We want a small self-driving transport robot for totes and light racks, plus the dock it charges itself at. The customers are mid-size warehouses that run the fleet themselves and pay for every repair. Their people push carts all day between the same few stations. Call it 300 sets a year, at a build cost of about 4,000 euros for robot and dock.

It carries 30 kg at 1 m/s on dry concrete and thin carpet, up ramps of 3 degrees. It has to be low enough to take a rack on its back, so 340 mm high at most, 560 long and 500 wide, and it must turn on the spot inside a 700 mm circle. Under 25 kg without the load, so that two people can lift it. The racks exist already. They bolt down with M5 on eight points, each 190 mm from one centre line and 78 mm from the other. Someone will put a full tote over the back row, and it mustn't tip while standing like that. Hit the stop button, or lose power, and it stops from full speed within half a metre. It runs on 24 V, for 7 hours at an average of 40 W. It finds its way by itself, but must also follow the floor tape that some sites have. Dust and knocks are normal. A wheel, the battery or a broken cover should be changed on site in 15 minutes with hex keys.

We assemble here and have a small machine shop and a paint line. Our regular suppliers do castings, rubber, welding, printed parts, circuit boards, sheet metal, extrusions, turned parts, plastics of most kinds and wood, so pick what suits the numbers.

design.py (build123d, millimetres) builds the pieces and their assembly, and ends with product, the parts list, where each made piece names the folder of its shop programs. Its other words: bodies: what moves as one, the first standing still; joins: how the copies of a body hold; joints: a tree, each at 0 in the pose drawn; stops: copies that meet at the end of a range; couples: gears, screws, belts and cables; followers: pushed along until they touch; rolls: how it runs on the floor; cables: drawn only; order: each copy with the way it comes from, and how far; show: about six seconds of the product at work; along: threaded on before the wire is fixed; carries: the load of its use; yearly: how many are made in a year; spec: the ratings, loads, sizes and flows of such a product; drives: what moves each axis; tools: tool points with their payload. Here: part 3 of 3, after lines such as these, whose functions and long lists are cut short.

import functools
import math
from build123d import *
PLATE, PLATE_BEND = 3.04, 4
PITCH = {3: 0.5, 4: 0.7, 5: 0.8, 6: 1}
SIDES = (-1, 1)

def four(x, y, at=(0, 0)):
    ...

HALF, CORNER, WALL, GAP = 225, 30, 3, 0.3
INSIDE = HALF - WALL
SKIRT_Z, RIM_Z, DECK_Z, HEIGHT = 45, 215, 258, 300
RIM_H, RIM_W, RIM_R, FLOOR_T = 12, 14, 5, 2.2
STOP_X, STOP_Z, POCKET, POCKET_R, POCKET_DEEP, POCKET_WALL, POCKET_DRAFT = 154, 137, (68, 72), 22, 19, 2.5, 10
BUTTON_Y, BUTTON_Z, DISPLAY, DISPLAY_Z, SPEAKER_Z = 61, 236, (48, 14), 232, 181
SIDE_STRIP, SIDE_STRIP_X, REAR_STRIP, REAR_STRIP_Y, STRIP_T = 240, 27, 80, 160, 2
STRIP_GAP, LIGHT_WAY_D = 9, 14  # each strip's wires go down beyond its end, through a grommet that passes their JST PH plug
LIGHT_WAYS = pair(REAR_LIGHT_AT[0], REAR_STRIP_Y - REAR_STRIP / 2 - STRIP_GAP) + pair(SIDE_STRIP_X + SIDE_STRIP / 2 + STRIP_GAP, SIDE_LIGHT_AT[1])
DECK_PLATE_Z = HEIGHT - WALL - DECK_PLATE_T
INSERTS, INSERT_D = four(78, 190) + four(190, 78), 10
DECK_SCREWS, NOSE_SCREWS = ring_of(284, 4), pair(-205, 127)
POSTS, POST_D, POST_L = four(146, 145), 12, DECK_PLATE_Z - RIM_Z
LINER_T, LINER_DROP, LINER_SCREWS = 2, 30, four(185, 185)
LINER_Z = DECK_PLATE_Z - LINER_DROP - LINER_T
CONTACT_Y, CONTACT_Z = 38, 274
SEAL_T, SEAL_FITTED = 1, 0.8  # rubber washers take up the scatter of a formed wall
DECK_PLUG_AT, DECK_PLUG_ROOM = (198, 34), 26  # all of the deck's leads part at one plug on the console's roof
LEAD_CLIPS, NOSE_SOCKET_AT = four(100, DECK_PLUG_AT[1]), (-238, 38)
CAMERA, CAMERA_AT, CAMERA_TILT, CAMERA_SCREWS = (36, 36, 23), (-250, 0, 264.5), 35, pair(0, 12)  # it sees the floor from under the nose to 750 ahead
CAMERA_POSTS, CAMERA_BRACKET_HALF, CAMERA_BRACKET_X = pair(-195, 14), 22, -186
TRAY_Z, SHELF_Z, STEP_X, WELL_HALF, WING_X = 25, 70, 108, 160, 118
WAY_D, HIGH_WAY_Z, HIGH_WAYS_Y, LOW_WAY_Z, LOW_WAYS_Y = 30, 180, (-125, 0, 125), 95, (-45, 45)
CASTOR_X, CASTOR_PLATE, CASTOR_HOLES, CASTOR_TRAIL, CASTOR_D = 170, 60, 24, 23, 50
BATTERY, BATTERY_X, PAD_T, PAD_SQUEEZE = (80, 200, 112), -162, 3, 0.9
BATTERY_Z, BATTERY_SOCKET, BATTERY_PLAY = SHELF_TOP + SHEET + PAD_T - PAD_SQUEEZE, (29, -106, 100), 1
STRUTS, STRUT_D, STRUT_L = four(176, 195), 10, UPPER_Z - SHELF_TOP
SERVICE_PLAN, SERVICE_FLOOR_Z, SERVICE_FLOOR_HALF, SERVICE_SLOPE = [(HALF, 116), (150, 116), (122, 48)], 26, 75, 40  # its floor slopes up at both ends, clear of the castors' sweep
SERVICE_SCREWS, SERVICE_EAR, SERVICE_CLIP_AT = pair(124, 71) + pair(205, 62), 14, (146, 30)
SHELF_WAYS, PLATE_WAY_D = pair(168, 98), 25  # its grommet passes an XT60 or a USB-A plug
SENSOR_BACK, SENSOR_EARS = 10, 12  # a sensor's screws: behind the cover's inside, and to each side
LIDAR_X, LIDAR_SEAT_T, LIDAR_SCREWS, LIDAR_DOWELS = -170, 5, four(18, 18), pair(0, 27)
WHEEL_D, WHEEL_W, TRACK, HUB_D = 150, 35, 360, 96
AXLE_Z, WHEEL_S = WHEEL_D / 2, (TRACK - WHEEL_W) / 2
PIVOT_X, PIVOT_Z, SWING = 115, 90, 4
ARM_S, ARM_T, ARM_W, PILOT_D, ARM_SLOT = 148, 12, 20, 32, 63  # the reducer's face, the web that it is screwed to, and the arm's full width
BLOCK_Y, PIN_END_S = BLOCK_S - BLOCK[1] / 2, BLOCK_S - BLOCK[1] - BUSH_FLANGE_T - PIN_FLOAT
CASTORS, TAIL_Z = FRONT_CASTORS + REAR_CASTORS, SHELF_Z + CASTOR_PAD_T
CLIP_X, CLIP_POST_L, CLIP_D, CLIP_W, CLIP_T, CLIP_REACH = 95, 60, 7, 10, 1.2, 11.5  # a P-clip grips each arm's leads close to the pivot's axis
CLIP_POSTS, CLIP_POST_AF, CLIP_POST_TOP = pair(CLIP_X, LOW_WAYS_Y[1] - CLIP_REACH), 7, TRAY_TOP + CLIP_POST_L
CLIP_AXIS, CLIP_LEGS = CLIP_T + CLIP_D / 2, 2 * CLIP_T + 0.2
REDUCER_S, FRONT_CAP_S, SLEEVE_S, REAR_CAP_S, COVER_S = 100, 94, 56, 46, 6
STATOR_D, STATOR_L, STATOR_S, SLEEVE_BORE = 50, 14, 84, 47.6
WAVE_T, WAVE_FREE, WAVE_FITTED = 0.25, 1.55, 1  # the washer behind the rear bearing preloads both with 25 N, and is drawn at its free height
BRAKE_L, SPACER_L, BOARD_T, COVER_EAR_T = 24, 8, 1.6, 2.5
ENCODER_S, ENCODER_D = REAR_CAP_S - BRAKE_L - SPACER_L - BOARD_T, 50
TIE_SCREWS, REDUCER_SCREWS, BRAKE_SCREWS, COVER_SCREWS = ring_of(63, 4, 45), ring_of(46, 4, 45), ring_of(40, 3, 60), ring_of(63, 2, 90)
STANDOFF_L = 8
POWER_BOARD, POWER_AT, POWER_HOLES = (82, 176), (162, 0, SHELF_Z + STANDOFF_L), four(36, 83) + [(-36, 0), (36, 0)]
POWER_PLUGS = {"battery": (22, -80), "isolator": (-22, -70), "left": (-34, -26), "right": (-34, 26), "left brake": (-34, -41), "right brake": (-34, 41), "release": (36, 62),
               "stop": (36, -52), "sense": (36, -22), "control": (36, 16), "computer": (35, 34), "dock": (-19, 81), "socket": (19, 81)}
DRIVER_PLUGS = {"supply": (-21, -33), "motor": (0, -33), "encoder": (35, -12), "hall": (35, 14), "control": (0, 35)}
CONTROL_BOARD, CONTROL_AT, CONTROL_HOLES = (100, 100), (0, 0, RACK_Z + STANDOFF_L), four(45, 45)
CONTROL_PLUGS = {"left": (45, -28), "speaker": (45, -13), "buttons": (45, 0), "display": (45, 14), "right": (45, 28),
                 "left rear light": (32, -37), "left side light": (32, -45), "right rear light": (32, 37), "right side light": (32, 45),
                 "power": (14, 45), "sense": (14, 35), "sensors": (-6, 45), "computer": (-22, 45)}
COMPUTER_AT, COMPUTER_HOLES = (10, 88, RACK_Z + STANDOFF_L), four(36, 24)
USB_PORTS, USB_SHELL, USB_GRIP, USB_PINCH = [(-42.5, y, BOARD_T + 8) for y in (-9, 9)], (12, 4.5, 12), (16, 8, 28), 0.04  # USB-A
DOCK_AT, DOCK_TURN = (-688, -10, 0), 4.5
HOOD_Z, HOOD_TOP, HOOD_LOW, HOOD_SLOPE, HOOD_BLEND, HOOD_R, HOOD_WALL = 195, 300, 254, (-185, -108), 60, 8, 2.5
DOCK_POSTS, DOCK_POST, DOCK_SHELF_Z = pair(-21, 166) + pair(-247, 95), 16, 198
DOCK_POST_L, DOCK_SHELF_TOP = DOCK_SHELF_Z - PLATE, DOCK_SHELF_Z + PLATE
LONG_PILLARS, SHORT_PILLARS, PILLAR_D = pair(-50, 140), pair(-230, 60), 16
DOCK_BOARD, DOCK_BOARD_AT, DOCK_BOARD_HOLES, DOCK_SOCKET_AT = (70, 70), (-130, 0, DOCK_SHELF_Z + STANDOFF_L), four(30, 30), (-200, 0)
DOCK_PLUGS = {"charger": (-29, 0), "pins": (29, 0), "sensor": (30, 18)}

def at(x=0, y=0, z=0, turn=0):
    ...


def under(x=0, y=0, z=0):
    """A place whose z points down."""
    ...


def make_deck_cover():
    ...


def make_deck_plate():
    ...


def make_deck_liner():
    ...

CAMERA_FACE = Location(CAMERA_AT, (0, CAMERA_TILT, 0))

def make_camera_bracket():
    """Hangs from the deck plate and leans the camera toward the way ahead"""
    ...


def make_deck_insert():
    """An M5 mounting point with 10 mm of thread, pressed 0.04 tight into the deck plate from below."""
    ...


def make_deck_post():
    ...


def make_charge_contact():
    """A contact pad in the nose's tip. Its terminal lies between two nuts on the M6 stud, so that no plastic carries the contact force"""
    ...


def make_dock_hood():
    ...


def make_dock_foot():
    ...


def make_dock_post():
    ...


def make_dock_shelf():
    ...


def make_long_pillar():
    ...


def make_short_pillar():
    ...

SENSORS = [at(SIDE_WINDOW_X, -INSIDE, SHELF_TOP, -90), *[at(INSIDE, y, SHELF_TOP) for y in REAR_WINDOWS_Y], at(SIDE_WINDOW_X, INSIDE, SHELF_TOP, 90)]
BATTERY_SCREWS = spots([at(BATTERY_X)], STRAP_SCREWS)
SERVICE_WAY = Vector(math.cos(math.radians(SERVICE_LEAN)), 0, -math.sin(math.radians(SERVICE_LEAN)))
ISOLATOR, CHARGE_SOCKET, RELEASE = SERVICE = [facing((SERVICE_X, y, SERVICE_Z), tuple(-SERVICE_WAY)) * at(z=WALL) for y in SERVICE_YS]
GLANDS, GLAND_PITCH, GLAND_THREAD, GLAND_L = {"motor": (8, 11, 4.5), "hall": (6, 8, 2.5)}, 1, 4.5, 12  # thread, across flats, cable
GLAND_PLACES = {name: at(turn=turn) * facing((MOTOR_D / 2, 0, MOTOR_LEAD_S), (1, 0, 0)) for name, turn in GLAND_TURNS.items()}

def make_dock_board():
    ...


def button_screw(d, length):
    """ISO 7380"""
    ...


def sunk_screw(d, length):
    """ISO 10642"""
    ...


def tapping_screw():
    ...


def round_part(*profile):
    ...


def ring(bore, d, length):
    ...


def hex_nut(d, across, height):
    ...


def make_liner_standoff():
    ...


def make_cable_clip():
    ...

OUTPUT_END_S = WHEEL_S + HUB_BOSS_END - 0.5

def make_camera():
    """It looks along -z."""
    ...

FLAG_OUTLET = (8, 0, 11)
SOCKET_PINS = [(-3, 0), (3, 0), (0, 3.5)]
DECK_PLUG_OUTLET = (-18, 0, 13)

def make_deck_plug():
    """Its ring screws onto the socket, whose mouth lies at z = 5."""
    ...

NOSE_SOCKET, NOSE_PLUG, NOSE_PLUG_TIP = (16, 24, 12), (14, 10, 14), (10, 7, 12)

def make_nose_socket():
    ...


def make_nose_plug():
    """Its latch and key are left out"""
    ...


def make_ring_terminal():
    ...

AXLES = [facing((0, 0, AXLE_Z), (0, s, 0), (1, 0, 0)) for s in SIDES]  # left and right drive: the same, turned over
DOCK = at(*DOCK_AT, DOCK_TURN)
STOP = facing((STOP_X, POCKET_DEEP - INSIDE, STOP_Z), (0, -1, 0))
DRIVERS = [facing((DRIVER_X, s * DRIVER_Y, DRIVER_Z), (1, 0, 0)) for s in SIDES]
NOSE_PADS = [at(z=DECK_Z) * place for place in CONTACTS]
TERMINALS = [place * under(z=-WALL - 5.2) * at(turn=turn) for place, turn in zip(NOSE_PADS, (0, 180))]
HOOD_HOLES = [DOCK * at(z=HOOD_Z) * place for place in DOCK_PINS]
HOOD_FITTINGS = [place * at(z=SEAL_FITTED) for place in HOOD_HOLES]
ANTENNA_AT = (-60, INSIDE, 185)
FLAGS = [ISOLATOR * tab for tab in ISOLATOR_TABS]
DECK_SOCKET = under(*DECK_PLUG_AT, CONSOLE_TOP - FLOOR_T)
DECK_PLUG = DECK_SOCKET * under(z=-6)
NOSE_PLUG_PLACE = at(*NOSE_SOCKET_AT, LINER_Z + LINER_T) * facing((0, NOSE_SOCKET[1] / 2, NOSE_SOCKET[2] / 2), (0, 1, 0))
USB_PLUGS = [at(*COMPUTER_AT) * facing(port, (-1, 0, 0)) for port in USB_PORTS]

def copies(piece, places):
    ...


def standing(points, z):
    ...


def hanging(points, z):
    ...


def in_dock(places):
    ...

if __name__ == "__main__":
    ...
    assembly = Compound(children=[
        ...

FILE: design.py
        *copies(make_deck_post(), standing(POSTS, RIM_Z)),  # Deck post
        at(z=DECK_PLATE_Z) * make_deck_plate(),  # Deck plate-1
        *copies(sunk_screw(6, 16), standing(POSTS, HEIGHT - WALL)),  # Post screw
        *copies(make_deck_insert(), standing(INSERTS, DECK_PLATE_Z)),  # Deck insert
        *copies(make_liner_standoff(), hanging(LINER_SCREWS + CAMERA_POSTS, DECK_PLATE_Z)),  # Liner standoff
        at(z=LINER_Z) * make_deck_liner(),  # Deck liner-1
        *copies(make_cable_clip(), standing(LEAD_CLIPS, LINER_Z + LINER_T) + [at(*SERVICE_CLIP_AT, SERVICE_FLOOR_Z + WALL, 90)]),  # Cable clip

        Location() * make_camera_bracket(),  # Camera bracket-1
        CAMERA_FACE * make_camera(),  # Camera-1
        DECK_PLUG * make_deck_plug(),  # Deck plug-1
        at(*NOSE_SOCKET_AT, LINER_Z + LINER_T) * make_nose_socket(),  # Nose socket-1
        NOSE_PLUG_PLACE * make_nose_plug(),  # Nose plug-1
        at(z=DECK_Z) * make_deck_cover(),  # Deck cover-1
        *copies(sunk_screw(4, 10), standing(DECK_SCREWS, HEIGHT)),  # Deck screw
        *copies(sunk_screw(4, 12), standing(NOSE_SCREWS, HEIGHT) + in_dock(hanging(DOCK_POSTS, 0))),  # Black sunk screw
        *copies(ring(6.2, 20, SEAL_T), NOSE_PADS),  # Pad washer
        *copies(make_charge_contact(), [place * at(z=SEAL_FITTED) for place in NOSE_PADS]),  # Charge contact
        *copies(make_ring_terminal(), TERMINALS),  # Ring terminal
        *copies(hex_nut(6, 10, 5.2), [place * under(z=-WALL) for place in NOSE_PADS] + [place * at(z=0.8) for place in TERMINALS]),  # Nut M6

        DOCK * make_dock_foot(),  # Dock foot-1
        *copies(make_dock_post(), in_dock(standing(DOCK_POSTS, PLATE))),  # Dock post
        DOCK * at(z=DOCK_SHELF_Z) * make_dock_shelf(),  # Dock shelf-1
        *copies(button_screw(4, 12), in_dock(standing(DOCK_POSTS, DOCK_SHELF_TOP)) + hanging(STRUTS + BATTERY_SCREWS, SHELF_Z)),  # Screw M4x12
        DOCK * at(*DOCK_BOARD_AT) * make_dock_board(),  # Dock board-1
        DOCK * at(z=HOOD_Z) * make_dock_hood(),  # Dock hood-1
        *copies(make_long_pillar(), in_dock(standing(LONG_PILLARS, DOCK_SHELF_TOP))),  # Long pillar
        *copies(make_short_pillar(), in_dock(standing(SHORT_PILLARS, DOCK_SHELF_TOP))),  # Short pillar
        *copies(tapping_screw(), in_dock(hanging(LONG_PILLARS + SHORT_PILLARS, DOCK_SHELF_Z))),  # Tapping screw
        *copies(ring(8.2, 12, SEAL_T), HOOD_HOLES),  # Pin washer
        *copies(round_part((0, -20), (2, -20), (2, -14), (4, -14), (4, 0), (6.5, 0), (6.5, 3), (5.2, 3), (5.2, 17, 0.3), (4.55, 17), (4.55, 2), (0, 2)), HOOD_FITTINGS[:2]),  # Dock pin
        *copies(round_part((0, 12), (4.5, 12), (4.5, 28, 2), (0, 28)), HOOD_FITTINGS[:2]),  # Dock plunger
        HOOD_FITTINGS[2] * round_part((0, -14), (4, -14), (4, 0), (5.5, 0), (5.5, 3, 1), (0, 3)),  # Dock sensor-1
        *copies(hex_nut(8, 13, 4), [place * under(z=-HOOD_WALL) for place in HOOD_HOLES]),  # Nut M8
    ])


# ---------------------------------------------------------------- product

def named(piece, first, last=None):
    return [f"{piece}-{k}" for k in range(first, (last or first) + 1)]


def share(piece, k, count=1):
    """The copies of the k-th of several like units, counted from 1, which have count copies each."""
    return named(piece, (k - 1) * count + 1, k * count)


def unit(k, *pieces):
    return [copy for piece in pieces for copy in (share(piece, k) if isinstance(piece, str) else share(piece[0], k, piece[1]))]


def joined(many, to, how):
    return [[copy, to, how] for copy in many]


def thread(d, start, end, points=((0, 0),), male=False, pitch=None):
    return [{"male": male, "d": d, "pitch": pitch or PITCH[d], "from": [x, y, start], "to": [x, y, end]} for x, y in points]


def bought(name, material, finish, grams, threads=None, **more):
    return {"bought": name, "material": material, "finish": finish, "grams": grams, **({"threads": threads} if threads else {}), **more}


def put(what, way=None, travel=30):
    return {"put": [what] if isinstance(what, str) else what, **({"from": list(way), "travel": travel} if way else {})}


def group(name, *steps):
    return {"group": name, "steps": list(steps)}


ABOVE, BELOW, AHEAD, BEHIND = (0, 0, 1), (0, 0, -1), (-1, 0, 0), (1, 0, 0)
BENT, MACHINED, TURNING_STEEL = "aluminium 5052-H32", "aluminium 6061-T6", "free-cutting steel 11SMnPb30"
WHITE, BLACK, ALU, BLACK_COAT, ANODISED = "white plastic", "black plastic", "aluminium", "black paint", "black anodised"

MADE = {  # material, finish
    "Base tray": (BENT, BLACK_COAT), "Bulkhead": (BENT, ALU), "Electronics tray": (BENT, ALU), "Upper plate": (BENT, ALU), "Corner strut": (MACHINED, ALU),
    "Battery cradle": (BENT, ALU), "Battery strap": (BENT, ALU), "Battery pad": ("foam", "black foam"), "Lidar seat": (MACHINED, ANODISED),
    "Skid": (MACHINED, ANODISED), "Wheel guard": (BENT, ALU), "Service box": ("ABS V0", BLACK), "Camera bracket": (BENT, BLACK_COAT),
    "Pivot block": (MACHINED, ALU), "Left suspension arm": (MACHINED, ALU), "Right suspension arm": (MACHINED, ALU), "Pivot pin": ("steel C45", "blackened steel"), "Castor pad": (MACHINED, ALU),
    "Hair guard": (MACHINED, ALU), "Wheel hub": (MACHINED, ANODISED), "Tyre": ("rubber NR", "black rubber"),
    "Motor front cap": (MACHINED, ALU), "Motor sleeve": (MACHINED, ANODISED), "Motor rear cap": (MACHINED, ALU), "Rotor shaft": ("steel C45", "steel"),
    "Magnet holder": ("brass C360", "brass"), "Encoder cover": ("ABS", BLACK),
    "Power board": ("FR4", "green"), "Driver board": ("FR4", "green"), "Control board": ("FR4", "green"), "Encoder board": ("FR4", "green"), "Dock board": ("FR4", "green"),
    "Left panel": ("ABS", WHITE), "Right panel": ("ABS", WHITE), "Front cover": ("ABS", WHITE), "Rear cover": ("ABS", WHITE), "Cover lug": ("ABS", WHITE),
    "Sensor window": ("acrylic", BLACK), "Stop pocket": ("ABS", WHITE), "Slit floor": ("ABS", BLACK), "Service hatch": ("ABS", BLACK), "Left rim corner": ("ABS", BLACK), "Right rim corner": ("ABS", BLACK),
    "Side diffuser": ("acrylic", "#0a62a8 plastic"), "Rear diffuser": ("acrylic", "#0a8ae0 plastic"),
    "Console": ("ABS", BLACK), "Button panel": ("acrylic", BLACK),
    "Deck post": (TURNING_STEEL, "blackened steel"), "Deck plate": (MACHINED, ALU), "Deck insert": ("stainless steel 303", "stainless steel"), "Deck liner": ("ABS", BLACK),
    "Deck cover": ("ABS", WHITE), "Charge contact": ("brass C360", "nickel"),
    "Dock foot": ("mild steel S235", BLACK_COAT), "Dock post": (MACHINED, ANODISED), "Dock shelf": (BENT, ALU), "Dock hood": ("ABS", WHITE), "Long pillar": ("ABS", WHITE), "Short pillar": ("ABS", WHITE),
}
STANDARD = {
    "Rivet": "RIVET 4x5", "Clinch nut M5": "CLINCH M5", "Clinch nut M4": "CLINCH M4", "Standoff": f"STANDOFF M3x{STANDOFF_L}", "Stud": "STUD M4x10",
    **{f"Screw {size}": f"ISO7380 {size}" for size in ("M3x6", "M3x8", "M3x12", "M4x8", "M4x10", "M4x12", "M5x10", "M5x20", "M6x16")},
    "Tie screw": "ISO4762 M4x60", "Brake screw": "ISO4762 M3x40", "Post screw": "ISO10642 M6x16", "Pad screw": "ISO10642 M6x20", "Deck screw": "ISO10642 M4x10", "Black sunk screw": "ISO10642 M4x12",
    "Tapping screw": "TAPPING 2.9x9.5", "Nut M4": "ISO4032 M4", "Nut M6": "ISO4032 M6", "Nut M8": "ISO4035 M8x1", "Dowel": "ISO2338 3x10", "Motor dowel": "ISO2338 2x8",
    "Block dowel": "ISO2338 5x10", "Bearing inner ring": "BEARING 698", "Bearing outer ring": "BEARING 698",
}
BLACKENED = ("Screw M3x6", "Screw M5x10", "Black sunk screw")
REDUCER = "two-stage planetary gearbox 57 mm, 20:1, 10 N m, 12 mm keyed shaft in two sealed 6001 bearings"
STATOR = "frameless brushless motor stator 50 x 14, 24 V 60 W 3000 rpm, with Hall sensors and thermistor"
BRAKE = "spring-applied brake 0.15 N m, 24 V 5 W, bore 6, 46 x 24, flange"
CASTOR = "apparatus castor with 50 x 20 polyurethane wheel, swivelling under a 60 x 60 plate, 40 kg"
LIDAR = "2D lidar, 360 degrees, 12 m, 10 Hz, 5 V 2 W, with its own motor"
STOP_SWITCH = "low-profile unibody emergency stop button 22 mm, 38 mm head, twist release, 2 NC, 3 A"
PUSH_BUTTON = "short stainless push button 19 mm, momentary, flush, 5 A"
SPRING_PIN = "spring-loaded charging contact pin with 10 mm of stroke, M8 x 1, 10 A"
BATTERY_SWITCH = "rotary battery isolator switch 32 V 30 A, M16 bush with two flats"
RELEASE_SWITCH = "rotary changeover switch 32 V 3 A, two positions, M16 bush with two flats"
NOSE_CONNECTOR = "keyed and latching two-pole connector, plug and self-adhesive socket, 30 V 13 A"
BOUGHT = {
    "Reducer case": bought(REDUCER, "steel", "steel", 520, thread(5, ARM_S, ARM_S - 10, REDUCER_SCREWS) + thread(4, REDUCER_S, REDUCER_S + 8, TIE_SCREWS)),
    "Reducer input": bought(REDUCER, "steel", "blackened steel", 18),
    "Reducer output": bought(REDUCER, "steel", "steel", 155, thread(4, OUTPUT_END_S, OUTPUT_END_S - 10)),
    "Reducer bearing": bought(REDUCER, "bearing steel", "steel", 21),
    "Stator": bought(STATOR, "laminated silicon steel", "steel", 69),
    "Windings": bought(STATOR, "copper, potted", "copper", 43),
    "Hall board": bought(STATOR, "glass-epoxy board", "green", 3),
    "Magnet rotor": bought("frameless brushless motor rotor 34 x 18, bore 26, 20 poles", "steel ring with neodymium magnets", "nickel", 49),
    "Brake body": bought(BRAKE, "mild steel S235", "zinc steel", 190),
    "Brake disc": bought(BRAKE, "steel hub, aluminium disc with linings", "black", 13),
    "Encoder magnet": bought("neodymium encoder magnet 6 x 2.5, N35H, magnetised across its diameter", "neodymium", "nickel", 0.53),
    "Wave washer": bought(f"wave spring washer for a 19 mm bearing, 18.6 x 15.3 x {WAVE_T}, free height {WAVE_FREE}, 25 N at {WAVE_FITTED} mm", "spring steel", "bright steel", 0.17, flexible=True),
    "Shaft key": bought("parallel key DIN6885 A 2 x 2 x 8, steel C45", "steel C45", "bright steel", 0.24),
    "Wheel key": bought("parallel key DIN6885 A 4 x 4 x 20, steel C45", "steel C45", "bright steel", 2.4),
    "Wheel washer": bought("shaft end washer M4, 20 x 1.5, zinc steel", "zinc steel", "zinc steel", 3.5),
    "Spacer": bought("aluminium round spacer M3 x 8, plain, outside 6", "aluminium", ALU, 0.44),
    "Pivot bush": bought("flanged plain bush 12 x 14 x 12, flange 20, plastic", "filled pa6 with solid lubricant", "dark grey plastic", 0.94),
    "Buffer": bought("rubber stop buffer 15 x 15 with tapped steel insert M4", "rubber", "black rubber", 5, thread(4, 0, 8)),
    "Grommet": bought("rubber grommet for a 30 mm hole, 30 x 24, 2 mm panel", "rubber", "black rubber", 4),
    "Plate grommet": bought("rubber grommet for a 25 mm hole, 25 x 19, 3 mm panel", "rubber", "black rubber", 2),
    "Small grommet": bought("rubber grommet for a 14 mm hole, 14 x 11, 3 mm panel", "rubber", "black rubber", 0.7),
    "Motor gland": bought("miniature brass cable gland M8 x 1 for cables of 3 to 5 mm", "brass", "nickel", 7.5, thread(8, 0, -GLAND_THREAD, male=True, pitch=GLAND_PITCH)),
    "Hall gland": bought("miniature brass cable gland M6 x 1 for cables of 2 to 3 mm", "brass", "nickel", 4.5, thread(6, 0, -GLAND_THREAD, male=True, pitch=GLAND_PITCH)),
    "Clip post": bought("hexagon standoff M4 x 60, female-female, 7 across flats, brass", "brass", "brass", 20, thread(4, 0, 10) + thread(4, CLIP_POST_L, CLIP_POST_L - 10)),
    "Lead clip": bought("nylon P-clip 7 mm, 10 wide, M4, black", "pa6", BLACK, 0.7, flexible=True),
    "Flag receptacle": bought("fully insulated crimp flag receptacle 6.3 x 0.8 for 4 mm2", "tinned brass in pa6", "yellow plastic", 1.6),
    "Cable tie": bought("nylon cable tie, 2.5 wide", "pa6", WHITE, 0.55),
    "Cable clip": bought("self-adhesive cable clip 20 x 20", "pa6", WHITE, 0.8),
    "Castor plate": bought(CASTOR, "zinc steel", "zinc steel", 86),
    "Castor fork": bought(CASTOR, "zinc steel", "zinc steel", 93),
    "Castor wheel": bought(CASTOR, "rubber", "dark grey rubber", 33),
    "Battery": bought("LiFePO4 battery pack 25.6 V 15 Ah, 30 A, with a protection board that reads its own thermistor", "lithium cells in an ABS case", "#27405e plastic", 3000),
    "Isolator": bought(BATTERY_SWITCH, "pa6", BLACK, 33, thread(16, 0, -11, male=True, pitch=1)),
    "Isolator knob": bought(BATTERY_SWITCH, "pa6", "#b01e2c plastic", 2),
    "Release switch": bought(RELEASE_SWITCH, "pa6", BLACK, 14, thread(16, 0, -11, male=True, pitch=1)),
    "Release knob": bought(RELEASE_SWITCH, "pa6", BLACK, 2),
    "Charge socket": bought("keyed DC panel socket M16, two poles and a pilot pin, 30 V 7 A", "zinc", "nickel", 12, thread(16, 0, -11, male=True, pitch=1)),
    "Deck socket": bought("keyed panel socket M16, 2 power pins 7 A and 4 screened data pins", "zinc", "nickel", 12, thread(16, 0, -11, male=True, pitch=1)),
    "Deck plug": bought("keyed right-angle plug M16 with screwed ring, 2 power contacts 7 A and 4 screened data contacts", "zinc", "nickel", 22, thread(16, 0, 5, pitch=1)),
    "Nose socket": bought(NOSE_CONNECTOR, "pa6", BLACK, 4),
    "Nose plug": bought(NOSE_CONNECTOR, "pa6", BLACK, 3),
    "USB plug": bought("USB plug, USB-A, moulded on its cable, 2 A", "pvc", BLACK, 6),
    "Camera": bought("colour and time-of-flight depth camera module, 72 degrees, 0.2 to 2 m, USB, 5 V 1.5 W", "aluminium", ANODISED, 35, thread(3, CAMERA[2], CAMERA[2] - 6, CAMERA_SCREWS)),
    "Panel nut": bought("panel nut M16 x 1, 19 across flats", "brass", "nickel", 3, thread(16, 0, 3, pitch=1)),
    "Thermal pad": bought("ultra-soft thermal gap pad 56 x 20 x 7, self-adhesive, 3 W/mK", "silicone", "grey rubber", 18),
    "Computer": bought("single-board computer with wireless LAN and heat sink, 5 V 7 W", "glass-epoxy board, aluminium", "dark green plastic", 75),
    "Antenna": bought("self-adhesive flat WLAN antenna 2.4 and 5 GHz", "polyimide", BLACK, 2),
    "Range sensor": bought("time-of-flight range sensor with bus in and out, 5 V 0.1 W", "ABS", BLACK, 4),
    "Lidar base": bought(LIDAR, "ABS", BLACK, 110, thread(3, 0, 6, LIDAR_SCREWS)),
    "Lidar head": bought(LIDAR, "ABS", BLACK, 70),
    "Stop body": bought(STOP_SWITCH, "pa6", BLACK, 12, thread(22, -13, -0.5, male=True, pitch=1.5)),
    "Stop head": bought(STOP_SWITCH, "pa6", "#b01e2c plastic", 14),
    "Stop nut": bought(STOP_SWITCH, "pa6", "grey plastic", 4, thread(22, 0, 6, pitch=1.5)),
    "Button body": bought(PUSH_BUTTON, "stainless steel 304", "stainless steel", 18, thread(19, 0, -14, male=True, pitch=1)),
    "Button": bought(PUSH_BUTTON, "stainless steel 304", "stainless steel", 3.6),
    "Button nut": bought(PUSH_BUTTON, "nickel brass", "nickel", 4.2, thread(19, 0, 3, pitch=1)),
    "Display": bought("OLED display module 128 x 32, I2C, 3.3 V 0.1 W", "glass on a board", "#232a55 plastic", 8),
    "Speaker": bought("self-adhesive loudspeaker 28 mm, 8 ohm 0.5 W", "steel", "zinc steel", 6),
    "Side light strip": bought("self-adhesive addressable RGB LED strip 240 x 10, 5 V 1 W", "polyimide", WHITE, 5),
    "Rear light strip": bought("self-adhesive addressable RGB LED strip 80 x 10, 5 V 0.4 W", "polyimide", WHITE, 2),
    "Liner standoff": bought("male-female hexagon standoff M4 x 30 + 4.5, 7 across flats, brass", "brass", "brass", 10, thread(4, 0, -4.5, male=True) + thread(4, LINER_DROP, LINER_DROP - 8)),
    "Ring terminal": bought("crimp ring terminal M6 for 1.5 mm2", "copper", "tin", 1.2),
    "Pad washer": bought("rubber washer 6.2 x 20 x 1, EPDM", "rubber EPDM", "black rubber", 0.35),
    "Pin washer": bought("rubber washer 8.2 x 12 x 1, EPDM", "rubber EPDM", "light grey rubber", 0.07),
    "Dock pin": bought(SPRING_PIN, "brass", "nickel", 12, thread(8, 0, -14, male=True, pitch=1)),
    "Dock plunger": bought(SPRING_PIN, "brass", "nickel", 8),
    "Dock sensor": bought("optical proximity sensor M8 x 1, 10 to 30 V, PNP", "brass", "nickel", 8, thread(8, 0, -14, male=True, pitch=1)),
}
PIECES = {
    **{name: {"folder": name.lower().replace(" ", "_"), "material": material, "finish": finish} for name, (material, finish) in MADE.items()},
    **{name: {"bought": size, **({"finish": "blackened steel"} if name in BLACKENED else {})} for name, size in STANDARD.items()},
    **BOUGHT,
}

DRIVE_UNITS = [(1, "left", -1), (2, "right", 1)]
COVERS = {  # the way it comes from, its lugs, its windows
    "Left panel-1": ((0, -1, 0), (1, 3, 9, 11), (1,)),
    "Right panel-1": ((0, 1, 0), (2, 4, 10, 12), (5,)),
    "Front cover-1": (AHEAD, (5, 6, 13, 14), ()),
    "Rear cover-1": (BEHIND, (7, 8, 15, 16), (2, 3, 4)),
}
DOCK_COPIES = ["Dock foot-1", *named("Dock post", 1, 4), *named("Black sunk screw", 3, 6), "Dock shelf-1", *named("Screw M4x12", 1, 4), *named("Standoff", 23, 26), "Dock board-1",
               *named("Screw M3x6", 51, 54), "Charge socket-2", "Panel nut-5", "Dock hood-1", *named("Long pillar", 1, 2), *named("Short pillar", 1, 2), *named("Tapping screw", 1, 4),
               *named("Dock pin", 1, 2), "Dock sensor-1", *named("Pin washer", 1, 3), *named("Nut M8", 1, 3)]

TRIP = 392  # from where the robot stands until both of the dock's pins are pressed in
PAD_WAY, PIN_WAY, CAMERA_WAY = (Plane(place).z_dir for place in (NOSE_PADS[0], HOOD_HOLES[0], CAMERA_FACE))
bodies = {"frame": ["Base tray-1"], "lidar head": ["Lidar head-1"], "stop head": ["Stop head-1"], "isolator knob": ["Isolator knob-1"], "release knob": ["Release knob-1"], "dock": DOCK_COPIES}
joints = [
    {"name": "lidar", "type": "hinge", "on": "frame", "moves": "lidar head", "at": [LIDAR_X, 0, RIM_Z + LIDAR_SEAT_T + 16], "axis": [0, 0, 1]},
    {"name": "stop", "type": "slide", "on": "frame", "moves": "stop head", "at": list(STOP.position), "axis": [0, 1, 0], "range": [0, 5]},  # it latches, and is released by a twist that is left out
    {"name": "isolator", "type": "hinge", "on": "frame", "moves": "isolator knob", "at": list(ISOLATOR.position), "axis": list(SERVICE_WAY), "range": [0, 90]},
    {"name": "brake release", "type": "hinge", "on": "frame", "moves": "release knob", "at": list(RELEASE.position), "axis": list(SERVICE_WAY), "range": [0, 90]},
    # The dock stands on the floor and is not joined to the robot; this slide only says how near the robot has rolled
    {"name": "dock", "type": "slide", "on": "frame", "moves": "dock", "at": list(DOCK_AT), "axis": [-1, 0, 0], "range": [-TRIP, 400], "loose": True},
]
drives = [{"joint": "lidar", "by": ["Lidar base-1", "Lidar head-1"], "rated": 0.005, "peak": 0.015, "speed": 3600}]  # its own motor; torques estimated
stops, couples, followers = [], [], []
joins = [
    # Nuts, studs and standoffs clinch themselves: the sheet flows into a groove and knurl that are drawn plain
    *joined(named("Clinch nut M5", 1, 8) + named("Clinch nut M4", 1, 8) + named("Clinch nut M4", 17, 20) + named("Standoff", 1, 6), "Base tray-1", "press"),
    *joined(named("Clinch nut M5", 9, 12), "Bulkhead-1", "press"),
    *joined(named("Clinch nut M5", 13, 16) + named("Standoff", 7, 14), "Bulkhead-2", "press"),
    *joined(named("Thermal pad", 1, 2), "Bulkhead-2", "glue"),
    *joined(named("Clinch nut M4", 9, 12), "Battery strap-1", "press"),
    *joined(named("Clinch nut M4", 13, 16) + named("Clinch nut M4", 21, 24) + named("Standoff", 15, 22), "Electronics tray-1", "press"),
    *joined(named("Standoff", 23, 26), "Dock shelf-1", "press"),
    *joined(named("Stud", 1, 14), "Upper plate-1", "press"),
    *joined(named("Dowel", 1, 2), "Lidar seat-1", "press"),
    *joined(named("Deck insert", 1, 8), "Deck plate-1", "press"),
    ["Battery pad-1", "Battery cradle-1", "glue"], ["Battery pad-2", "Battery strap-1", "glue"], ["Stop pocket-1", "Left panel-1", "glue"], ["Antenna-1", "Right panel-1", "glue"],
    *joined(unit(1, ("Side diffuser", 2), ("Rear diffuser", 2), ("Side light strip", 2), ("Rear light strip", 2)), "Slit floor-1", "glue"),
    *joined(named("Cover lug", 17, 18) + ["Display-1", "Speaker-1"], "Button panel-1", "glue"),
    *joined(named("Cable clip", 1, 4) + ["Nose socket-1"], "Deck liner-1", "glue"),
    *joined(named("USB plug", 1, 2), "Computer-1", "press"),  # gripped by the sockets' spring fingers
    *joined(named("Flag receptacle", 1, 2), "Isolator-1", "press"), ["Cable clip-5", "Service box-1", "glue"],
    *joined(named("Long pillar", 1, 2) + named("Short pillar", 1, 2), "Dock hood-1", "glue"),
]
for cover, (_, lugs, windows) in COVERS.items():
    joins += joined([f"Cover lug-{k}" for k in lugs] + [f"Sensor window-{k}" for k in windows], cover, "glue")
for k, side, s in DRIVE_UNITS:
    arm, wheel, rotor, button, pin = (f"{side} {part}" for part in ("arm", "wheel", "rotor", "button", "pin"))
    rocker = f"{side.title()} suspension arm-1"
    bodies[arm] = [rocker, f"Wheel washer-{k + 2}", f"Screw M4x10-{k + 10}", f"Castor plate-{k + 2}", *share("Screw M5x10", k + 2, 4)] + unit(
        k, "Pivot pin", "Castor pad", ("Pad screw", 2), "Hair guard", "Reducer case", ("Reducer bearing", 2), ("Screw M5x20", 4), "Motor front cap", "Motor dowel", "Motor sleeve", "Motor rear cap",
        "Motor gland", "Hall gland", "Cable tie", ("Tie screw", 4), "Stator", "Windings", "Hall board", ("Bearing outer ring", 2), "Wave washer", "Brake body", ("Spacer", 3), "Encoder board", ("Brake screw", 3),
        "Encoder cover", ("Screw M3x8", 2))
    bodies[wheel] = unit(k, "Reducer output", "Wheel key", "Wheel hub", "Tyre", "Wheel washer", "Screw M4x10")
    bodies[rotor] = unit(k, "Rotor shaft", "Magnet rotor", ("Bearing inner ring", 2), ("Shaft key", 2), "Brake disc", "Magnet holder", "Encoder magnet", "Reducer input")
    bodies[button], bodies[pin] = [f"Button-{k}"], [f"Dock plunger-{k}"]
    joints += [
        {"name": arm, "type": "hinge", "on": "frame", "moves": arm, "at": [PIVOT_X, s * BLOCK_Y, PIVOT_Z], "axis": [0, -1, 0], "range": [-SWING, SWING], "holds_by": "load"},  # the floor under wheel and castor sets it
        {"name": wheel, "type": "hinge", "on": arm, "moves": wheel, "at": [0, s * TRACK / 2, AXLE_Z], "axis": [0, -1, 0]},
        {"name": rotor, "type": "hinge", "on": arm, "moves": rotor, "at": [0, s * STATOR_S, AXLE_Z], "axis": [0, -1, 0]},
        {"name": button, "type": "slide", "on": "frame", "moves": button, "at": [HALF, s * BUTTON_Y, BUTTON_Z], "axis": [-1, 0, 0], "range": [0, 2.5]},
        {"name": pin, "type": "slide", "on": "dock", "moves": pin, "at": list(HOOD_FITTINGS[k - 1].position), "axis": list(-PIN_WAY), "range": [0, 10]},
    ]
    followers += [{"joint": pin, "between": [f"Dock plunger-{k}", f"Charge contact-{k}"], "toward": -1}]  # by the pin's own spring
    stops += [{"joint": arm, "at": SWING, "between": [rocker, f"Buffer-{k}"]}, {"joint": arm, "at": -SWING, "between": [rocker, f"Buffer-{k + 2}"]}]
    couples += [{"follows": rotor, "drive": wheel, "ratio": 20, "between": [f"Reducer input-{k}", f"Reducer output-{k}"], "unit": True}]  # the rotor is what drives; it is listed as following its wheel
    drives += [{"joint": wheel, "by": [f"Stator-{k}", f"Magnet rotor-{k}"], "rated": 3, "peak": 7, "speed": 764, "brake": True}]  # 0.19 N m x 20 x 85%; 1 m/s
    joins += [
        *joined(unit(k, ("Pivot bush", 2), ("Block dowel", 2)), f"Pivot block-{k}", "press"),  # the bushes are sold oversize and drawn as fitted
        [f"Pivot pin-{k}", rocker, "press"], [f"Hair guard-{k}", rocker, "glue"], [f"Cable tie-{k}", f"Encoder cover-{k}", "tie"],
        [f"Screw M4x10-{k}", f"Reducer output-{k}", "glue"], [f"Screw M4x10-{k + 10}", f"Pivot pin-{k}", "glue"], *joined(share("Screw M6x16", k, 2), f"Pivot block-{k}", "glue"),
        *joined(share("Pad screw", k, 2), rocker, "glue"), *joined(unit(k, "Motor gland", "Hall gland"), f"Motor sleeve-{k}", "glue"),
        *joined(unit(k, ("Screw M5x20", 4), ("Tie screw", 4)), f"Reducer case-{k}", "glue"), *joined(share("Brake screw", k, 3), f"Motor rear cap-{k}", "glue"),
        *joined(share("Bearing inner ring", k, 2), f"Rotor shaft-{k}", "press"),
        *joined(unit(k, "Magnet rotor", "Magnet holder"), f"Rotor shaft-{k}", "glue"), [f"Encoder magnet-{k}", f"Magnet holder-{k}", "glue"],
        [f"Stator-{k}", f"Motor sleeve-{k}", "glue"], [f"Motor dowel-{k}", f"Motor front cap-{k}", "press"], [f"Tyre-{k}", f"Wheel hub-{k}", "overmould"],
    ]
for k, (x, y) in enumerate(CASTORS, 1):
    fork, roller = f"castor {k} swivel", f"castor {k} wheel"
    bodies[fork], bodies[roller] = [f"Castor fork-{k}"], [f"Castor wheel-{k}"]
    joints += [
        {"name": fork, "type": "hinge", "on": "frame" if x < 0 else "left arm" if y < 0 else "right arm", "moves": fork, "at": [x, y, SHELF_Z - 8], "axis": [0, 0, 1]},
        {"name": roller, "type": "hinge", "on": fork, "moves": roller, "at": [x + CASTOR_TRAIL, y, CASTOR_D / 2], "axis": [0, -1, 0]},
    ]


def drive_unit_steps(k, side, s):
    outer, inner = (0, s, 0), (0, -s, 0)
    front, rear = ([f"Bearing inner ring-{n}", f"Bearing outer ring-{n}"] for n in (2 * k - 1, 2 * k))
    return [
        group(f"{side} rotor", put(f"Rotor shaft-{k}"), put(f"Magnet rotor-{k}", inner, 75), put(front, outer), put(rear, inner, 50), put(share("Shaft key", k, 2), BEHIND, 10)),
        group(f"{side} magnet", put(f"Magnet holder-{k}"), put(f"Encoder magnet-{k}", inner, 10)),
        group(f"{side} stator", put(f"Motor sleeve-{k}"), put(unit(k, "Stator", "Windings", "Hall board"), inner, 40),
              *[put(f"{name.title()} gland-{k}", Plane(AXLES[k - 1] * place).z_dir) for name, place in GLAND_PLACES.items()]),
        group(f"{side} rear cap", put(f"Motor rear cap-{k}"), put(f"Wave washer-{k}", outer, 15)),
        group(f"{side} arm", put(f"{side.title()} suspension arm-1"), put(f"Pivot pin-{k}", outer, 75), put(f"Hair guard-{k}", outer), put(f"Castor pad-{k}", BELOW), put(share("Pad screw", k, 2), BELOW)),
        group(f"{side} block", put(f"Pivot block-{k}"), put(f"Pivot bush-{2 * k - 1}", (0, -1, 0)), put(f"Pivot bush-{2 * k}", (0, 1, 0)), put(share("Block dowel", k, 2), BELOW)),
        group(f"{side} wheel", put(f"Wheel hub-{k}"), put(f"Tyre-{k}", outer, 45)),  # the tyre is moulded on
        group(f"{side} drive",
              put(unit(k, "Reducer case", "Reducer input", "Reducer output", ("Reducer bearing", 2))), put(f"Motor front cap-{k}", inner), put(f"Motor dowel-{k}", inner), put(f"@{side} rotor", inner, 40),
              put(f"@{side} stator", inner, 90), put(f"@{side} rear cap", inner, 50), put(share("Tie screw", k, 4), inner, 95),
              put(unit(k, "Brake body", "Brake disc"), inner, 40), put(f"@{side} magnet", inner), put(share("Spacer", k, 3), inner), put(f"Encoder board-{k}", inner), put(share("Brake screw", k, 3), inner, 45),
              put(f"Encoder cover-{k}", inner, 45), put(share("Screw M3x8", k, 2), inner, 50), {"put": [f"Cable tie-{k}"], "in_place": "tied"},
              put(f"Wheel key-{k}", BEHIND, 10), put(f"@{side} arm", outer, 110), put(share("Screw M5x20", k, 4), outer, 55),
              put(f"@{side} wheel", outer, 40), put(f"Wheel washer-{k}", outer), put(f"Screw M4x10-{k}", outer),
              put(f"@{side} block", inner, 55), put(f"Wheel washer-{k + 2}", inner), put(f"Screw M4x10-{k + 10}", inner)),
        {"put": [f"@{side} drive"], "path": [[0, 0, 6], [0, 230 * s, 0]]}, put(share("Screw M6x16", k, 2), BELOW),
    ]


def cover_steps(cover, *more):
    """A cover is offered up low, lifted onto its studs and then screwed from below."""
    way, lugs, windows = COVERS[cover]
    fitted = [f"Cover lug-{k}" for k in lugs] + [f"Sensor window-{k}" for k in windows]
    name = cover[:-2].lower()
    return [group(name, put(cover), put(fitted, [-v for v in way]), *more), {"put": [f"@{name}"], "path": [[0, 0, -8], [120 * v for v in way]]}]


def into_service_box(*what, travel=26):
    """Let down into the box, then pushed astern."""
    return {"put": list(what), "path": [list(-SERVICE_WAY * travel), [0, 0, 50]]}


order = [
    put("Base tray-1"), put(named("Clinch nut M5", 1, 8) + named("Clinch nut M4", 1, 8) + named("Clinch nut M4", 17, 20), ABOVE), put(named("Standoff", 1, 6), BELOW),
    group("front bulkhead", put("Bulkhead-1"), put(named("Clinch nut M5", 9, 12), BELOW)), put("@front bulkhead", ABOVE, 50), put(named("Rivet", 1, 5), AHEAD),
    group("rear bulkhead", put("Bulkhead-2"), put(named("Clinch nut M5", 13, 16), BELOW), put(named("Standoff", 7, 14), AHEAD)), put("@rear bulkhead", ABOVE, 50), put(named("Rivet", 6, 10), BEHIND),
    put(named("Buffer", 1, 2), ABOVE), put(named("Screw M4x8", 1, 2), BELOW),
    *[step for drive_unit in DRIVE_UNITS for step in drive_unit_steps(*drive_unit)],
    put(named("Skid", 1, 2), BELOW), put(named("Screw M6x16", 9, 10), ABOVE),
    put(named("Clip post", 1, 2), ABOVE), put(named("Screw M4x8", 23, 24), BELOW), put(named("Lead clip", 1, 2), ABOVE), put(named("Screw M4x8", 25, 26), ABOVE),
    *[put(unit(k, "Castor plate", "Castor fork", "Castor wheel"), BELOW, 60) for k in range(1, 5)], put(named("Screw M5x10", 1, 16), BELOW),
    group("electronics", put("Electronics tray-1"), put(named("Clinch nut M4", 13, 14), BEHIND), put(named("Clinch nut M4", 15, 16), AHEAD), put(named("Standoff", 15, 22), BELOW),
          put(named("Clinch nut M4", 21, 24), ABOVE), put(named("Wheel guard", 1, 2), BELOW, 45), put(named("Screw M4x8", 13, 16), BELOW), put(named("Buffer", 3, 4), BELOW), put(named("Screw M4x8", 3, 4), ABOVE)),
    put("@electronics", ABOVE, 110), put(named("Screw M4x8", 5, 6), AHEAD), put(named("Screw M4x8", 7, 8), BEHIND),
    put(named("Grommet", 1, 2), AHEAD), put(named("Grommet", 3, 7), BEHIND),
    put(named("Thermal pad", 1, 2), BEHIND), put(named("Driver board", 1, 2), BEHIND), put(named("Screw M3x6", 7, 14), BEHIND),
    {"put": ["Power board-1"], "path": [[0, 0, 4], [110, 0, 0]]}, put(named("Screw M3x6", 1, 6), ABOVE),
    group("service", put("Service box-1"), into_service_box("Isolator-1", "Isolator knob-1"), into_service_box("Release switch-1", "Release knob-1"), into_service_box("Charge socket-1"),
          put(named("Panel nut", 1, 3), SERVICE_WAY), into_service_box(*named("Flag receptacle", 1, 2), travel=14), put("Cable clip-5", ABOVE, 50)),
    put(named("Plate grommet", 1, 2), BELOW), put("@service", BELOW, 60), put(named("Screw M4x8", 17, 20), BELOW, 60),
    put(named("Range sensor", 1, 5), ABOVE), put(named("Screw M3x6", 23, 32), ABOVE),
    group("strap", put("Battery strap-1"), put(named("Clinch nut M4", 9, 12), ABOVE), put("Battery pad-2", BELOW, 120)),
    group("battery", put("Battery cradle-1"), put("Battery pad-1", ABOVE), put("Battery-1", ABOVE), put("@strap", ABOVE, 125)),
    {"put": ["@battery"], "path": [[0, 0, 4], [-110, 0, 0]]}, put(named("Screw M4x12", 9, 12), BELOW),
    group("button panel", put("Button panel-1"), put(named("Cover lug", 17, 18) + ["Display-1", "Speaker-1"], AHEAD),
          *[put(unit(k, "Button body", "Button"), BEHIND, 40) for k in (1, 2)], put(named("Button nut", 1, 2), AHEAD, 40)),
    group("lidar seat", put("Lidar seat-1"), put(named("Dowel", 1, 2), ABOVE)),
    group("console", put("Console-1"), put("Deck socket-1", BELOW, 55), put("Panel nut-4", ABOVE)),
    group("top", put("Upper plate-1"), put(named("Stud", 1, 14), ABOVE), put(["Plate grommet-3"] + named("Small grommet", 1, 4), ABOVE),
          put("Slit floor-1", ABOVE), put(["Left rim corner-1", "Right rim corner-1"], ABOVE), put(named("Screw M3x6", 33, 42), ABOVE),
          put(unit(1, ("Side light strip", 2), ("Rear light strip", 2)), ABOVE), put(unit(1, ("Side diffuser", 2), ("Rear diffuser", 2)), ABOVE),
          put("@lidar seat", ABOVE), put(["Lidar base-1", "Lidar head-1"], ABOVE), put(named("Screw M3x12", 1, 4), BELOW),
          {"put": ["@button panel"], "path": [[0, 0, -7.2], [50, 0, 0]]}, put(named("Nut M4", 1, 2), BELOW), put("@console", ABOVE, 50), put(named("Screw M3x6", 43, 44), ABOVE, 50),
          put(named("Deck post", 1, 4), ABOVE), put(named("Screw M6x16", 5, 8), BELOW), put(named("Corner strut", 1, 4), BELOW)),
    put("@top", ABOVE, 100), put(named("Screw M5x10", 17, 24), ABOVE), put(named("Screw M4x12", 5, 8), BELOW),
    put(["Control board-1", "Computer-1"], ABOVE, 130), put(named("Screw M3x6", 15, 22), ABOVE, 130),
    {"put": named("USB plug", 1, 2), "path": [[-14, 0, 0], [0, 0, 130]]}, put("Service hatch-1", ABOVE), put(named("Screw M3x6", 45, 48), ABOVE),
    *cover_steps("Left panel-1", put("Stop pocket-1", (0, 1, 0)), put(["Stop body-1", "Stop head-1"], (0, -1, 0), 45), put("Stop nut-1", (0, 1, 0))),
    *cover_steps("Right panel-1", put("Antenna-1", (0, -1, 0))), *cover_steps("Front cover-1"), *cover_steps("Rear cover-1"), put(named("Screw M4x10", 3, 10), BELOW),
    group("liner", put("Deck liner-1"), put(named("Cable clip", 1, 4) + ["Nose socket-1"], ABOVE)),
    group("camera", put("Camera bracket-1"), put("Camera-1", -CAMERA_WAY), put(named("Screw M3x6", 49, 50), CAMERA_WAY)),
    group("deck", put("Deck plate-1"), put(named("Deck insert", 1, 8) + named("Liner standoff", 1, 6), BELOW), put("@liner", BELOW), put(named("Screw M4x8", 9, 12), BELOW),
          put("@camera", BELOW, 45), put(named("Screw M4x8", 21, 22), BELOW)),
    put("@deck", ABOVE, 50), put(named("Post screw", 1, 4), ABOVE), put("Deck plug-1", ABOVE, 45),
    put("Nose plug-1", (0, 1, 0)),  # on the cover's own leads, with the cover held over the deck
    group("deck cover", put("Deck cover-1"), put(named("Pad washer", 1, 2), PAD_WAY), put(named("Charge contact", 1, 2), PAD_WAY), put(named("Nut M6", 1, 2), -PAD_WAY),
          put(named("Ring terminal", 1, 2), -PAD_WAY), put(named("Nut M6", 3, 4), -PAD_WAY)),
    put("@deck cover", ABOVE, 60), put(named("Deck screw", 1, 4) + named("Black sunk screw", 1, 2), ABOVE),
    group("dock hood", put("Dock hood-1"), put(named("Pin washer", 1, 3), PIN_WAY), *[put(unit(k, "Dock pin", "Dock plunger"), PIN_WAY) for k in (1, 2)],
          put("Dock sensor-1", PIN_WAY), put(named("Nut M8", 1, 3), -PIN_WAY), put(unit(1, ("Long pillar", 2), ("Short pillar", 2)), BELOW, 110)),
    group("dock shelf", put("Dock shelf-1"), put(named("Standoff", 23, 26), BELOW), put(["Dock board-1", "Charge socket-2"], ABOVE), put(named("Screw M3x6", 51, 54), ABOVE), put("Panel nut-5", BELOW)),
    # The hood's own leads are plugged into the board with the hood held over the shelf
    group("dock", put("@dock shelf"), put(named("Dock post", 1, 4), BELOW), put(named("Screw M4x12", 1, 4), ABOVE), put("@dock hood", ABOVE, 60), put(named("Tapping screw", 1, 4), BELOW),
          put("Dock foot-1", BELOW), put(named("Black sunk screw", 3, 6), BELOW)),
    put("@dock", AHEAD, 50),
]


# ---------------------------------------------------------------- harness

def on(place, *offset):
    return (place * at(*offset)).position


def bends(d, corners, body="frame"):
    """The points of a run of straights whose corners are bent to 3.5 diameters."""
    corners = [Vector(*c) for c in corners]
    ways = [(b - a).normalized() for a, b in zip(corners, corners[1:])]
    points = [(corners[0], ways[0])]
    for corner, before, after in zip(corners[1:], ways, ways[1:]):
        reach = max(2, 3.5 * d * math.tan(math.radians(before.get_angle(after) / 2)))
        points += [(corner - before * reach, before), (corner + after * reach, after)]
    return [[body, [round(v, 2) for v in p], [round(v, 3) for v in way]] for p, way in points + [(corners[-1], ways[-1])]]


def cable(d, colour, *corners, body="frame", start=()):
    return {"d": d, "finish": f"{colour} rubber", "through": [*start, *bends(d, corners, body)]}


def rise(point, z):
    """From a plug straight up to a height."""
    return [point, (point.X, point.Y, z)]


def drop(point, z):
    return rise(point, z)[::-1]


def power_plug(name, dx=0, dy=0):
    return on(at(*POWER_AT), *POWER_PLUGS[name], BOARD_T) + (dx, dy, 0)


def control_plug(name, dy=0):
    return on(at(*CONTROL_AT), *CONTROL_PLUGS[name], BOARD_T) + (0, dy, 0)

def into_driver(k, name, x):
    plug = on(DRIVERS[k - 1], *DRIVER_PLUGS[name], BOARD_T)
    return [(x, plug.Y, plug.Z), plug]


def lane(way, dy, dz, start=STEP_X - 18, end=STEP_X + 18):
    """A cable's own line through one of the upper grommets."""
    return [(x, HIGH_WAYS_Y[way + 1] + dy, HIGH_WAY_Z + dz) for x in (start, end)]


def from_below(d, colour, run, side, dx, dy, knee, arch, plug):
    """A lead's run in the service box, then up through a grommet of the shelf and over to the power board."""
    x, y = SHELF_WAYS[side > 0]
    return cable(d, colour, *run, (x + dx, y + side * dy, knee), (x + dx, y + side * dy, arch), *drop(plug, arch))


def service_loop(d, colour, tail, side, aside, plug):
    """A lead of the dock's hood, so long that the hood lifts 150 before its plug must be drawn."""
    start, end = on(DOCK.inverse(), *tail), on(at(*DOCK_BOARD_AT), *plug, BOARD_T)
    loop = [(aside - 45, start.Y, start.Z), (aside - 45, side * 115, 250 + aside), (-85, side * 115, 240 + aside), *drop(end, 240 + aside)]
    return cable(d, colour, tail, *[on(DOCK, *corner) for corner in loop], body="dock")


def slack_bow(start, end):
    """The middle of a lead between drive and clip. The clip lies so near the pivot that the arm's full swing takes under 2 mm of its slack."""
    middle, way = (start + end) / 2 + (0, 0, 6 - (end.Z - start.Z) / 3), end - start - (0.3 * (end - start).length, 0, 0)
    return [["frame", [round(v, 2) for v in middle], [round(v, 3) for v in way.normalized()]]]


def through_gland(name):
    return [on(GLAND_PLACES[name], 0, 0, z) for z in (-6, GLAND_L + 1)]


ENCODER_PLUG_S, CLIP_Z = ENCODER_S + BOARD_T + 1.3, CLIP_POST_TOP + CLIP_AXIS
ARM_LEADS = [  # plug, diameter, corners on the drive, places in clip and grommet (along the axle, and across it as on the drive), x at which it turns to its plug
    ("motor", 4.5, through_gland("motor"), (0, 1.5), (1.5, 3), 145),
    ("hall", 2.5, through_gland("hall"), (2.2, -1.25), (9, -2), 138),
    ("brake", 2.5, [(23, -1.4, 23.5), (31.8, -1.4, 23.5), (31.8, -1.4, 42), (42, -1.4, 42)], (0, -2.5), (-3, -2.5), power_plug("left brake").X),
    ("encoder", 2.5, [(21.5, 1.4, ENCODER_PLUG_S), (31.8, 1.4, ENCODER_PLUG_S), (31.8, 1.4, 42), (42, 1.4, 42)], (-2.2, -1.25), (-7, -2), 134)]
COMPUTER = at(*COMPUTER_AT) * at(z=BOARD_T)
POLES = [on(at(BATTERY_X + 3.6 * s, 0, BATTERY_Z), *BATTERY_SOCKET) for s in SIDES]
LINER_RUN_Z, CAMERA_RUN_Y = LINER_Z + LINER_T + 3.1, -DECK_PLUG_AT[1]

# Rails
#   Pack      battery (25.6 V, 15 Ah, 30 A), 20 A fuse and current shunt; 15 A at most, in 4 mm2 leads
#   24 V      the pack through the isolator, which parts all loads from battery and chargers alike
#   Drives    24 V through two 16 A relays in series, precharged through 15 ohm, and a 7.5 A fuse a side, in 2 x 1 mm2; each driver makes its own 12, 5 and 3.3 V.
#             Two diodes lead what the motors generate back to the battery while the relays are open
#   Logic     24 V through a 3 A fuse: converter 0.8 A, brakes 0.42 A, relay coils 0.07 A
#   5 V       converter (5 A), started by the left button and held on by the controller: computer, lidar and camera 2.1 A; control board, lights and range sensors 0.9 A
#   3.3 V     regulator on the control board, 0.15 A: controller, inertial unit, display
#   Charging  29.2 V, 5 A from the nose's pads (behind a relay) or the socket, through two parallel diodes each and a 7.5 A fuse to the pack.
#             The dock's pins carry only a 5 V, 5 mA probe until its sensor sees the nose and the probe finds the 2.2 kohm behind the robot's closed relay.
#             The robot opens that relay to end the charge and before it backs off; the dock then sees no current, and opens its own.
#             The mains charger is a unit of its own, which plugs into either socket; its plug grounds the pilot pin, which holds a drive relay open
# Loads and inputs
#   Motors (3.2 A, 7 A peak), their Hall sensors and thermistors, and encoders: the driver board of their side; brakes (0.21 A): the power board; four cables, gripped on the motor and in a clip on the frame
#   Stop button: two opening contacts, by four wires. Each opens one drive relay, and each takes the current off the brakes, which no motor can feed
#   Brake release: its changeover contact takes the current off the stop circuit and gives it to the brakes, by three wires; the controller watches the brakes' line
#   Drivers: CAN from the control board; buttons, display, speaker, lights, the chain of range sensors and the power board's sense lines: control board
#   Lidar and camera (USB) and antenna: computer. The camera reads the floor's tape, low obstacles and steps ahead
cables = [
    *[cable(4, colour, POLES[k], *lane(-1, 3 * s, -2, POLES[k].X, power_plug("battery", -3.6 * s).X), *drop(power_plug("battery", -3.6 * s), HIGH_WAY_Z - 2)) for k, s, colour in ((0, -1, "black"), (1, 1, "red"))],
    *[from_below(4, "red", [on(flag, *FLAG_OUTLET), on(flag, 17, *FLAG_OUTLET[1:])], -1, 2.4 * s, -2 - s, 53 + 3 * s, 115 + 3 * s, power_plug("isolator", 0, 3.6 * s)) for flag, s in zip(FLAGS, SIDES)],
    *[from_below(1.3, "blue", [on(RELEASE, 5 * t, 0, 26), on(RELEASE, 5 * t, 0, 35 + 2 * t)], 1, -5 - 1.4 * t, 1.5 * t, 58, 118 + 2 * t, power_plug("release", 0, -2 * t)) for t in (-1, 0, 1)],
    *[from_below(d, colour, [on(CHARGE_SOCKET, *pin, 10), on(CHARGE_SOCKET, *pin, 18), *[(SERVICE_CLIP_AT[0] + dx, SERVICE_CLIP_AT[1] + dy, SERVICE_FLOOR_Z + WALL + 3.1) for dy in (dx - 24, 32 - dx)]],
                 1, dx + 2, 1 - dx, 56, arch, power_plug("socket", 3.96 * t))
      for pin, d, colour, dx, arch, t in zip(SOCKET_PINS, (2.4, 2.4, 1.3), ("black", "red", "white"), (2.2, -0.3, -2.3), (102, 107, 112), (-1, 0, 1))],
    cable(4, "black", *rise(power_plug("computer"), 115), *lane(1, 2, -5, 160, 70), *drop(on(COMPUTER, 35, 8, 8), HIGH_WAY_Z - 5)),
    cable(4.5, "grey", *rise(power_plug("control"), 120), *lane(1, -4, 0, 150, 70), *drop(control_plug("power"), HIGH_WAY_Z)),
    cable(4, "grey", *rise(power_plug("sense"), 135), *lane(0, 6, -6, 165, control_plug("sense").X), *drop(control_plug("sense"), HIGH_WAY_Z - 6)),
    cable(3, "grey", *rise(control_plug("computer"), 166), *drop(on(COMPUTER, 35, -8, 8), 166)),
    cable(3, "black", on(USB_PLUGS[1], 0, 0, USB_GRIP[2]), on(USB_PLUGS[1], 0, 0, USB_GRIP[2] + 15), *lane(1, 0, 0, -90, -140), (LIDAR_X, 125, 201), *drop(Vector(LIDAR_X, 0, RIM_Z + LIDAR_SEAT_T), 201)),
    cable(3, "black", on(USB_PLUGS[0], 0, 0, USB_GRIP[2]), on(USB_PLUGS[0], 0, 0, USB_GRIP[2] + 15), *lane(0, -6, -8, -75, 150), (175, -6, 200), *drop(on(DECK_SOCKET, *SOCKET_PINS[2], 10), 200)),
    cable(3, "black", on(DECK_PLUG, *DECK_PLUG_OUTLET) + (0, -2.5, 2.5), on(DECK_PLUG, -35, -2.5, DECK_PLUG_OUTLET[2] + 2.5), (125, CAMERA_RUN_Y, LINER_RUN_Z), (-190, CAMERA_RUN_Y, LINER_RUN_Z),
          on(CAMERA_FACE, 0, CAMERA_RUN_Y, CAMERA[2] / 2), on(CAMERA_FACE, 0, -CAMERA[1] / 2, CAMERA[2] / 2)),
    cable(1.4, "black", *rise(on(COMPUTER, -30, 24, 0), ANTENNA_AT[2]), (20, 160, ANTENNA_AT[2]), Vector(*ANTENNA_AT) - (0, 20, 0), Vector(*ANTENNA_AT) - (0, 1, 0)),  # with slack to take the panel off
    cable(2.5, "grey", *rise(control_plug("sensors"), HIGH_WAY_Z + 2), *lane(1, 6, 2, 60, 150), (156, INSIDE - SENSOR_BACK, 150), *drop(on(SENSORS[4], -SENSOR_BACK, 0, 9), 110)),
    cable(2.5, "grey", *rise(control_plug("display"), HIGH_WAY_Z + 3), *lane(0, 4, 3, end=203), (203, 0, DISPLAY_Z), (INSIDE - 4, 0, DISPLAY_Z)),
]
for sensor, following in zip(SENSORS, SENSORS[1:]):
    start, end = on(sensor, -SENSOR_BACK, 8, 7), on(following, -SENSOR_BACK, -8, 7)
    corner = [(INSIDE - SENSOR_BACK, math.copysign(INSIDE - SENSOR_BACK, start.Y), start.Z)] * (abs(start.X - end.X) > 1)
    cables.append(cable(2.5, "grey", start, *corner, end))
for pin, (u, v) in zip((-3, 1, -1, 3), four(4, 4)):
    cables.append(cable(1.5, "yellow", on(STOP, u, v, -35), on(STOP, u, v, -55), (power_plug("stop").X, -100, STOP_Z + 2 * pin), *drop(power_plug("stop", 0, pin), STOP_Z + 2 * pin)))
for k, side, s in DRIVE_UNITS:
    colour = "red" if s > 0 else "black"
    cables.append(cable(4.5, "black", *rise(power_plug(side), 101), (175, s * 14, 101), *into_driver(k, "supply", 175)))
    for name, d, root, gripped, fanned, turn_x in ARM_LEADS:
        root = [on(AXLES[k - 1], *corner) for corner in root]
        way = [Vector(x, LOW_WAYS_Y[k - 1] + s * along, CLIP_Z - s * across) for x, (along, across) in ((CLIP_X - CLIP_W / 2, gripped), (STEP_X - 5, gripped), (STEP_X + 7, fanned), (turn_x, fanned))]
        end = [power_plug(f"{side} brake")] if name == "brake" else into_driver(k, name, turn_x)
        cables.append(cable(d, "orange" if name == "motor" else "grey", *way, *end, start=bends(d, root, f"{side} arm") + slack_bow(root[-1], way[0])))
    barrel, tail = TERMINALS[k - 1], on(NOSE_PLUG_PLACE, 2.5 * s, 0, NOSE_PLUG[2])
    loop = [(on(barrel, 21, 0, 2.6).X, 122, CONTACT_Z)] if s > 0 else [on(barrel, 50, 0, 2.6), (-214, -88, 280), (-214, 122, 280)]  # slack to lift the cover off its plug
    run_y, outlet = DECK_PLUG_AT[1] + 1.6 * s, on(DECK_PLUG, *DECK_PLUG_OUTLET) + (0, 1.6 * s, -1.5)
    socket_x, socket_z = NOSE_SOCKET_AT[0] + NOSE_SOCKET[0] / 2, NOSE_PLUG_PLACE.position.Z
    cables += [
        cable(3, "violet", *rise(control_plug(side), HIGH_WAY_Z), *lane(0, 8.5 * s, 0, end=142), *into_driver(k, "control", 142)),
        cable(3, colour, on(barrel, 21, 0, 2.6), *loop, (tail.X, 122, tail.Z), tail),
        cable(3, colour, (socket_x, run_y, socket_z), (socket_x + 15, run_y, socket_z), (-170, run_y, LINER_RUN_Z), (135, run_y, LINER_RUN_Z), outlet - (15, 0, 0), outlet),
        cable(3, colour, *rise(on(DECK_SOCKET, *SOCKET_PINS[k - 1], 10), 180), *drop(power_plug("dock", 2.5 * s), 125)),
        cable(1.3, colour, *rise(control_plug("speaker", s), HIGH_WAY_Z - 5), *lane(0, s - 2, -5, end=195), (INSIDE - 6, 2 * s, SPEAKER_Z - 3)),
        cable(2.4, colour, *rise(on(DOCK * at(*DOCK_SOCKET_AT, DOCK_SHELF_TOP), 3 * s, 0, 10), 232 - 2 * s),
              *drop(on(DOCK * at(*DOCK_BOARD_AT), DOCK_PLUGS["charger"][0], 2.5 * s, BOARD_T), 232 - 2 * s), body="dock"),
        service_loop(2.4, colour, on(HOOD_FITTINGS[k - 1], 0, 0, -20), s, 0, (DOCK_PLUGS["pins"][0], 2.5 * s)),
    ]
    for t, core in ((-1, "red"), (0, "black"), (1, "green")):
        for strip, (x, y), onward, (dy, dz) in zip(("rear", "side"), LIGHT_WAYS[k - 1::2], (Vector(0, s), Vector(-1, 0)), ((-1.5 * s * t, 9.5), (-5 * s, 6 + 1.4 * t))):
            pin = control_plug(f"{side} {strip} light") + (2 * t, 0, 0)
            hole = Vector(x, y, RIM_Z + FLOOR_T + STRIP_T + 0.6) + Vector(-onward.Y, onward.X) * 1.5 * s * t
            cables.append(cable(1.3, core, *rise(pin, HIGH_WAY_Z + dz), *lane(s, dy, dz, 90 + t, end=hole.X), *drop(hole, HIGH_WAY_Z + dz), hole + onward * (STRIP_GAP + 3)))
    for t in SIDES:
        y = s * BUTTON_Y + 4 * t
        cables.append(cable(1.3, "white", *rise(control_plug("buttons", 2.5 * (s + t / 2)), HIGH_WAY_Z + 8), *lane(0, 2 * s + t, 8, end=197), (197 - s * t, 2 * s + t, 224), (188 - s * t, y, BUTTON_Z), (HALF - 27, y, BUTTON_Z)))
cables.append(service_loop(3, "grey", on(HOOD_FITTINGS[2], 0, 0, -14), 1, -7, DOCK_PLUGS["sensor"]))

product = {
    "name": "Low-profile transport robot with charging dock",
    "yearly": 300,
    "pieces": PIECES,
    "bodies": bodies,
    "joins": joins,
    "joints": joints,
    "stops": stops,
    "couples": couples,
    "followers": followers,
    "drives": drives,
    "cables": cables,
    "order": order,
    "rolls": {"along": [-1, 0, 0], "wheels": [[f"{side} wheel", f"Tyre-{k}"] for k, side, _ in DRIVE_UNITS] + [[f"castor {k} wheel", f"Castor wheel-{k}"] for k in range(1, 5)]},
    "tools": [{"on": "Deck cover-1", "at": [0, 0, HEIGHT], "payload_kg": 30}],  # the cover lies on the deck plate
    "carries": [{"on": ["Deck plate-1"], "newtons": 300}],
    "show": [{"light": True, "seconds": 0.5}, {"move": {"roll": TRIP, "dock": -TRIP, "lidar": 1440}, "seconds": 2.5}, {"move": {"roll": 0, "dock": 0, "lidar": 2880}, "seconds": 2.5}, {"move": {"stop": 5}, "seconds": 0.5}],
    "spec": {"grams": 23500, "volts": 24, "watts": 40, "run_hours": 7},  # mass estimated: 20 kg of robot and 3.5 kg of dock
}
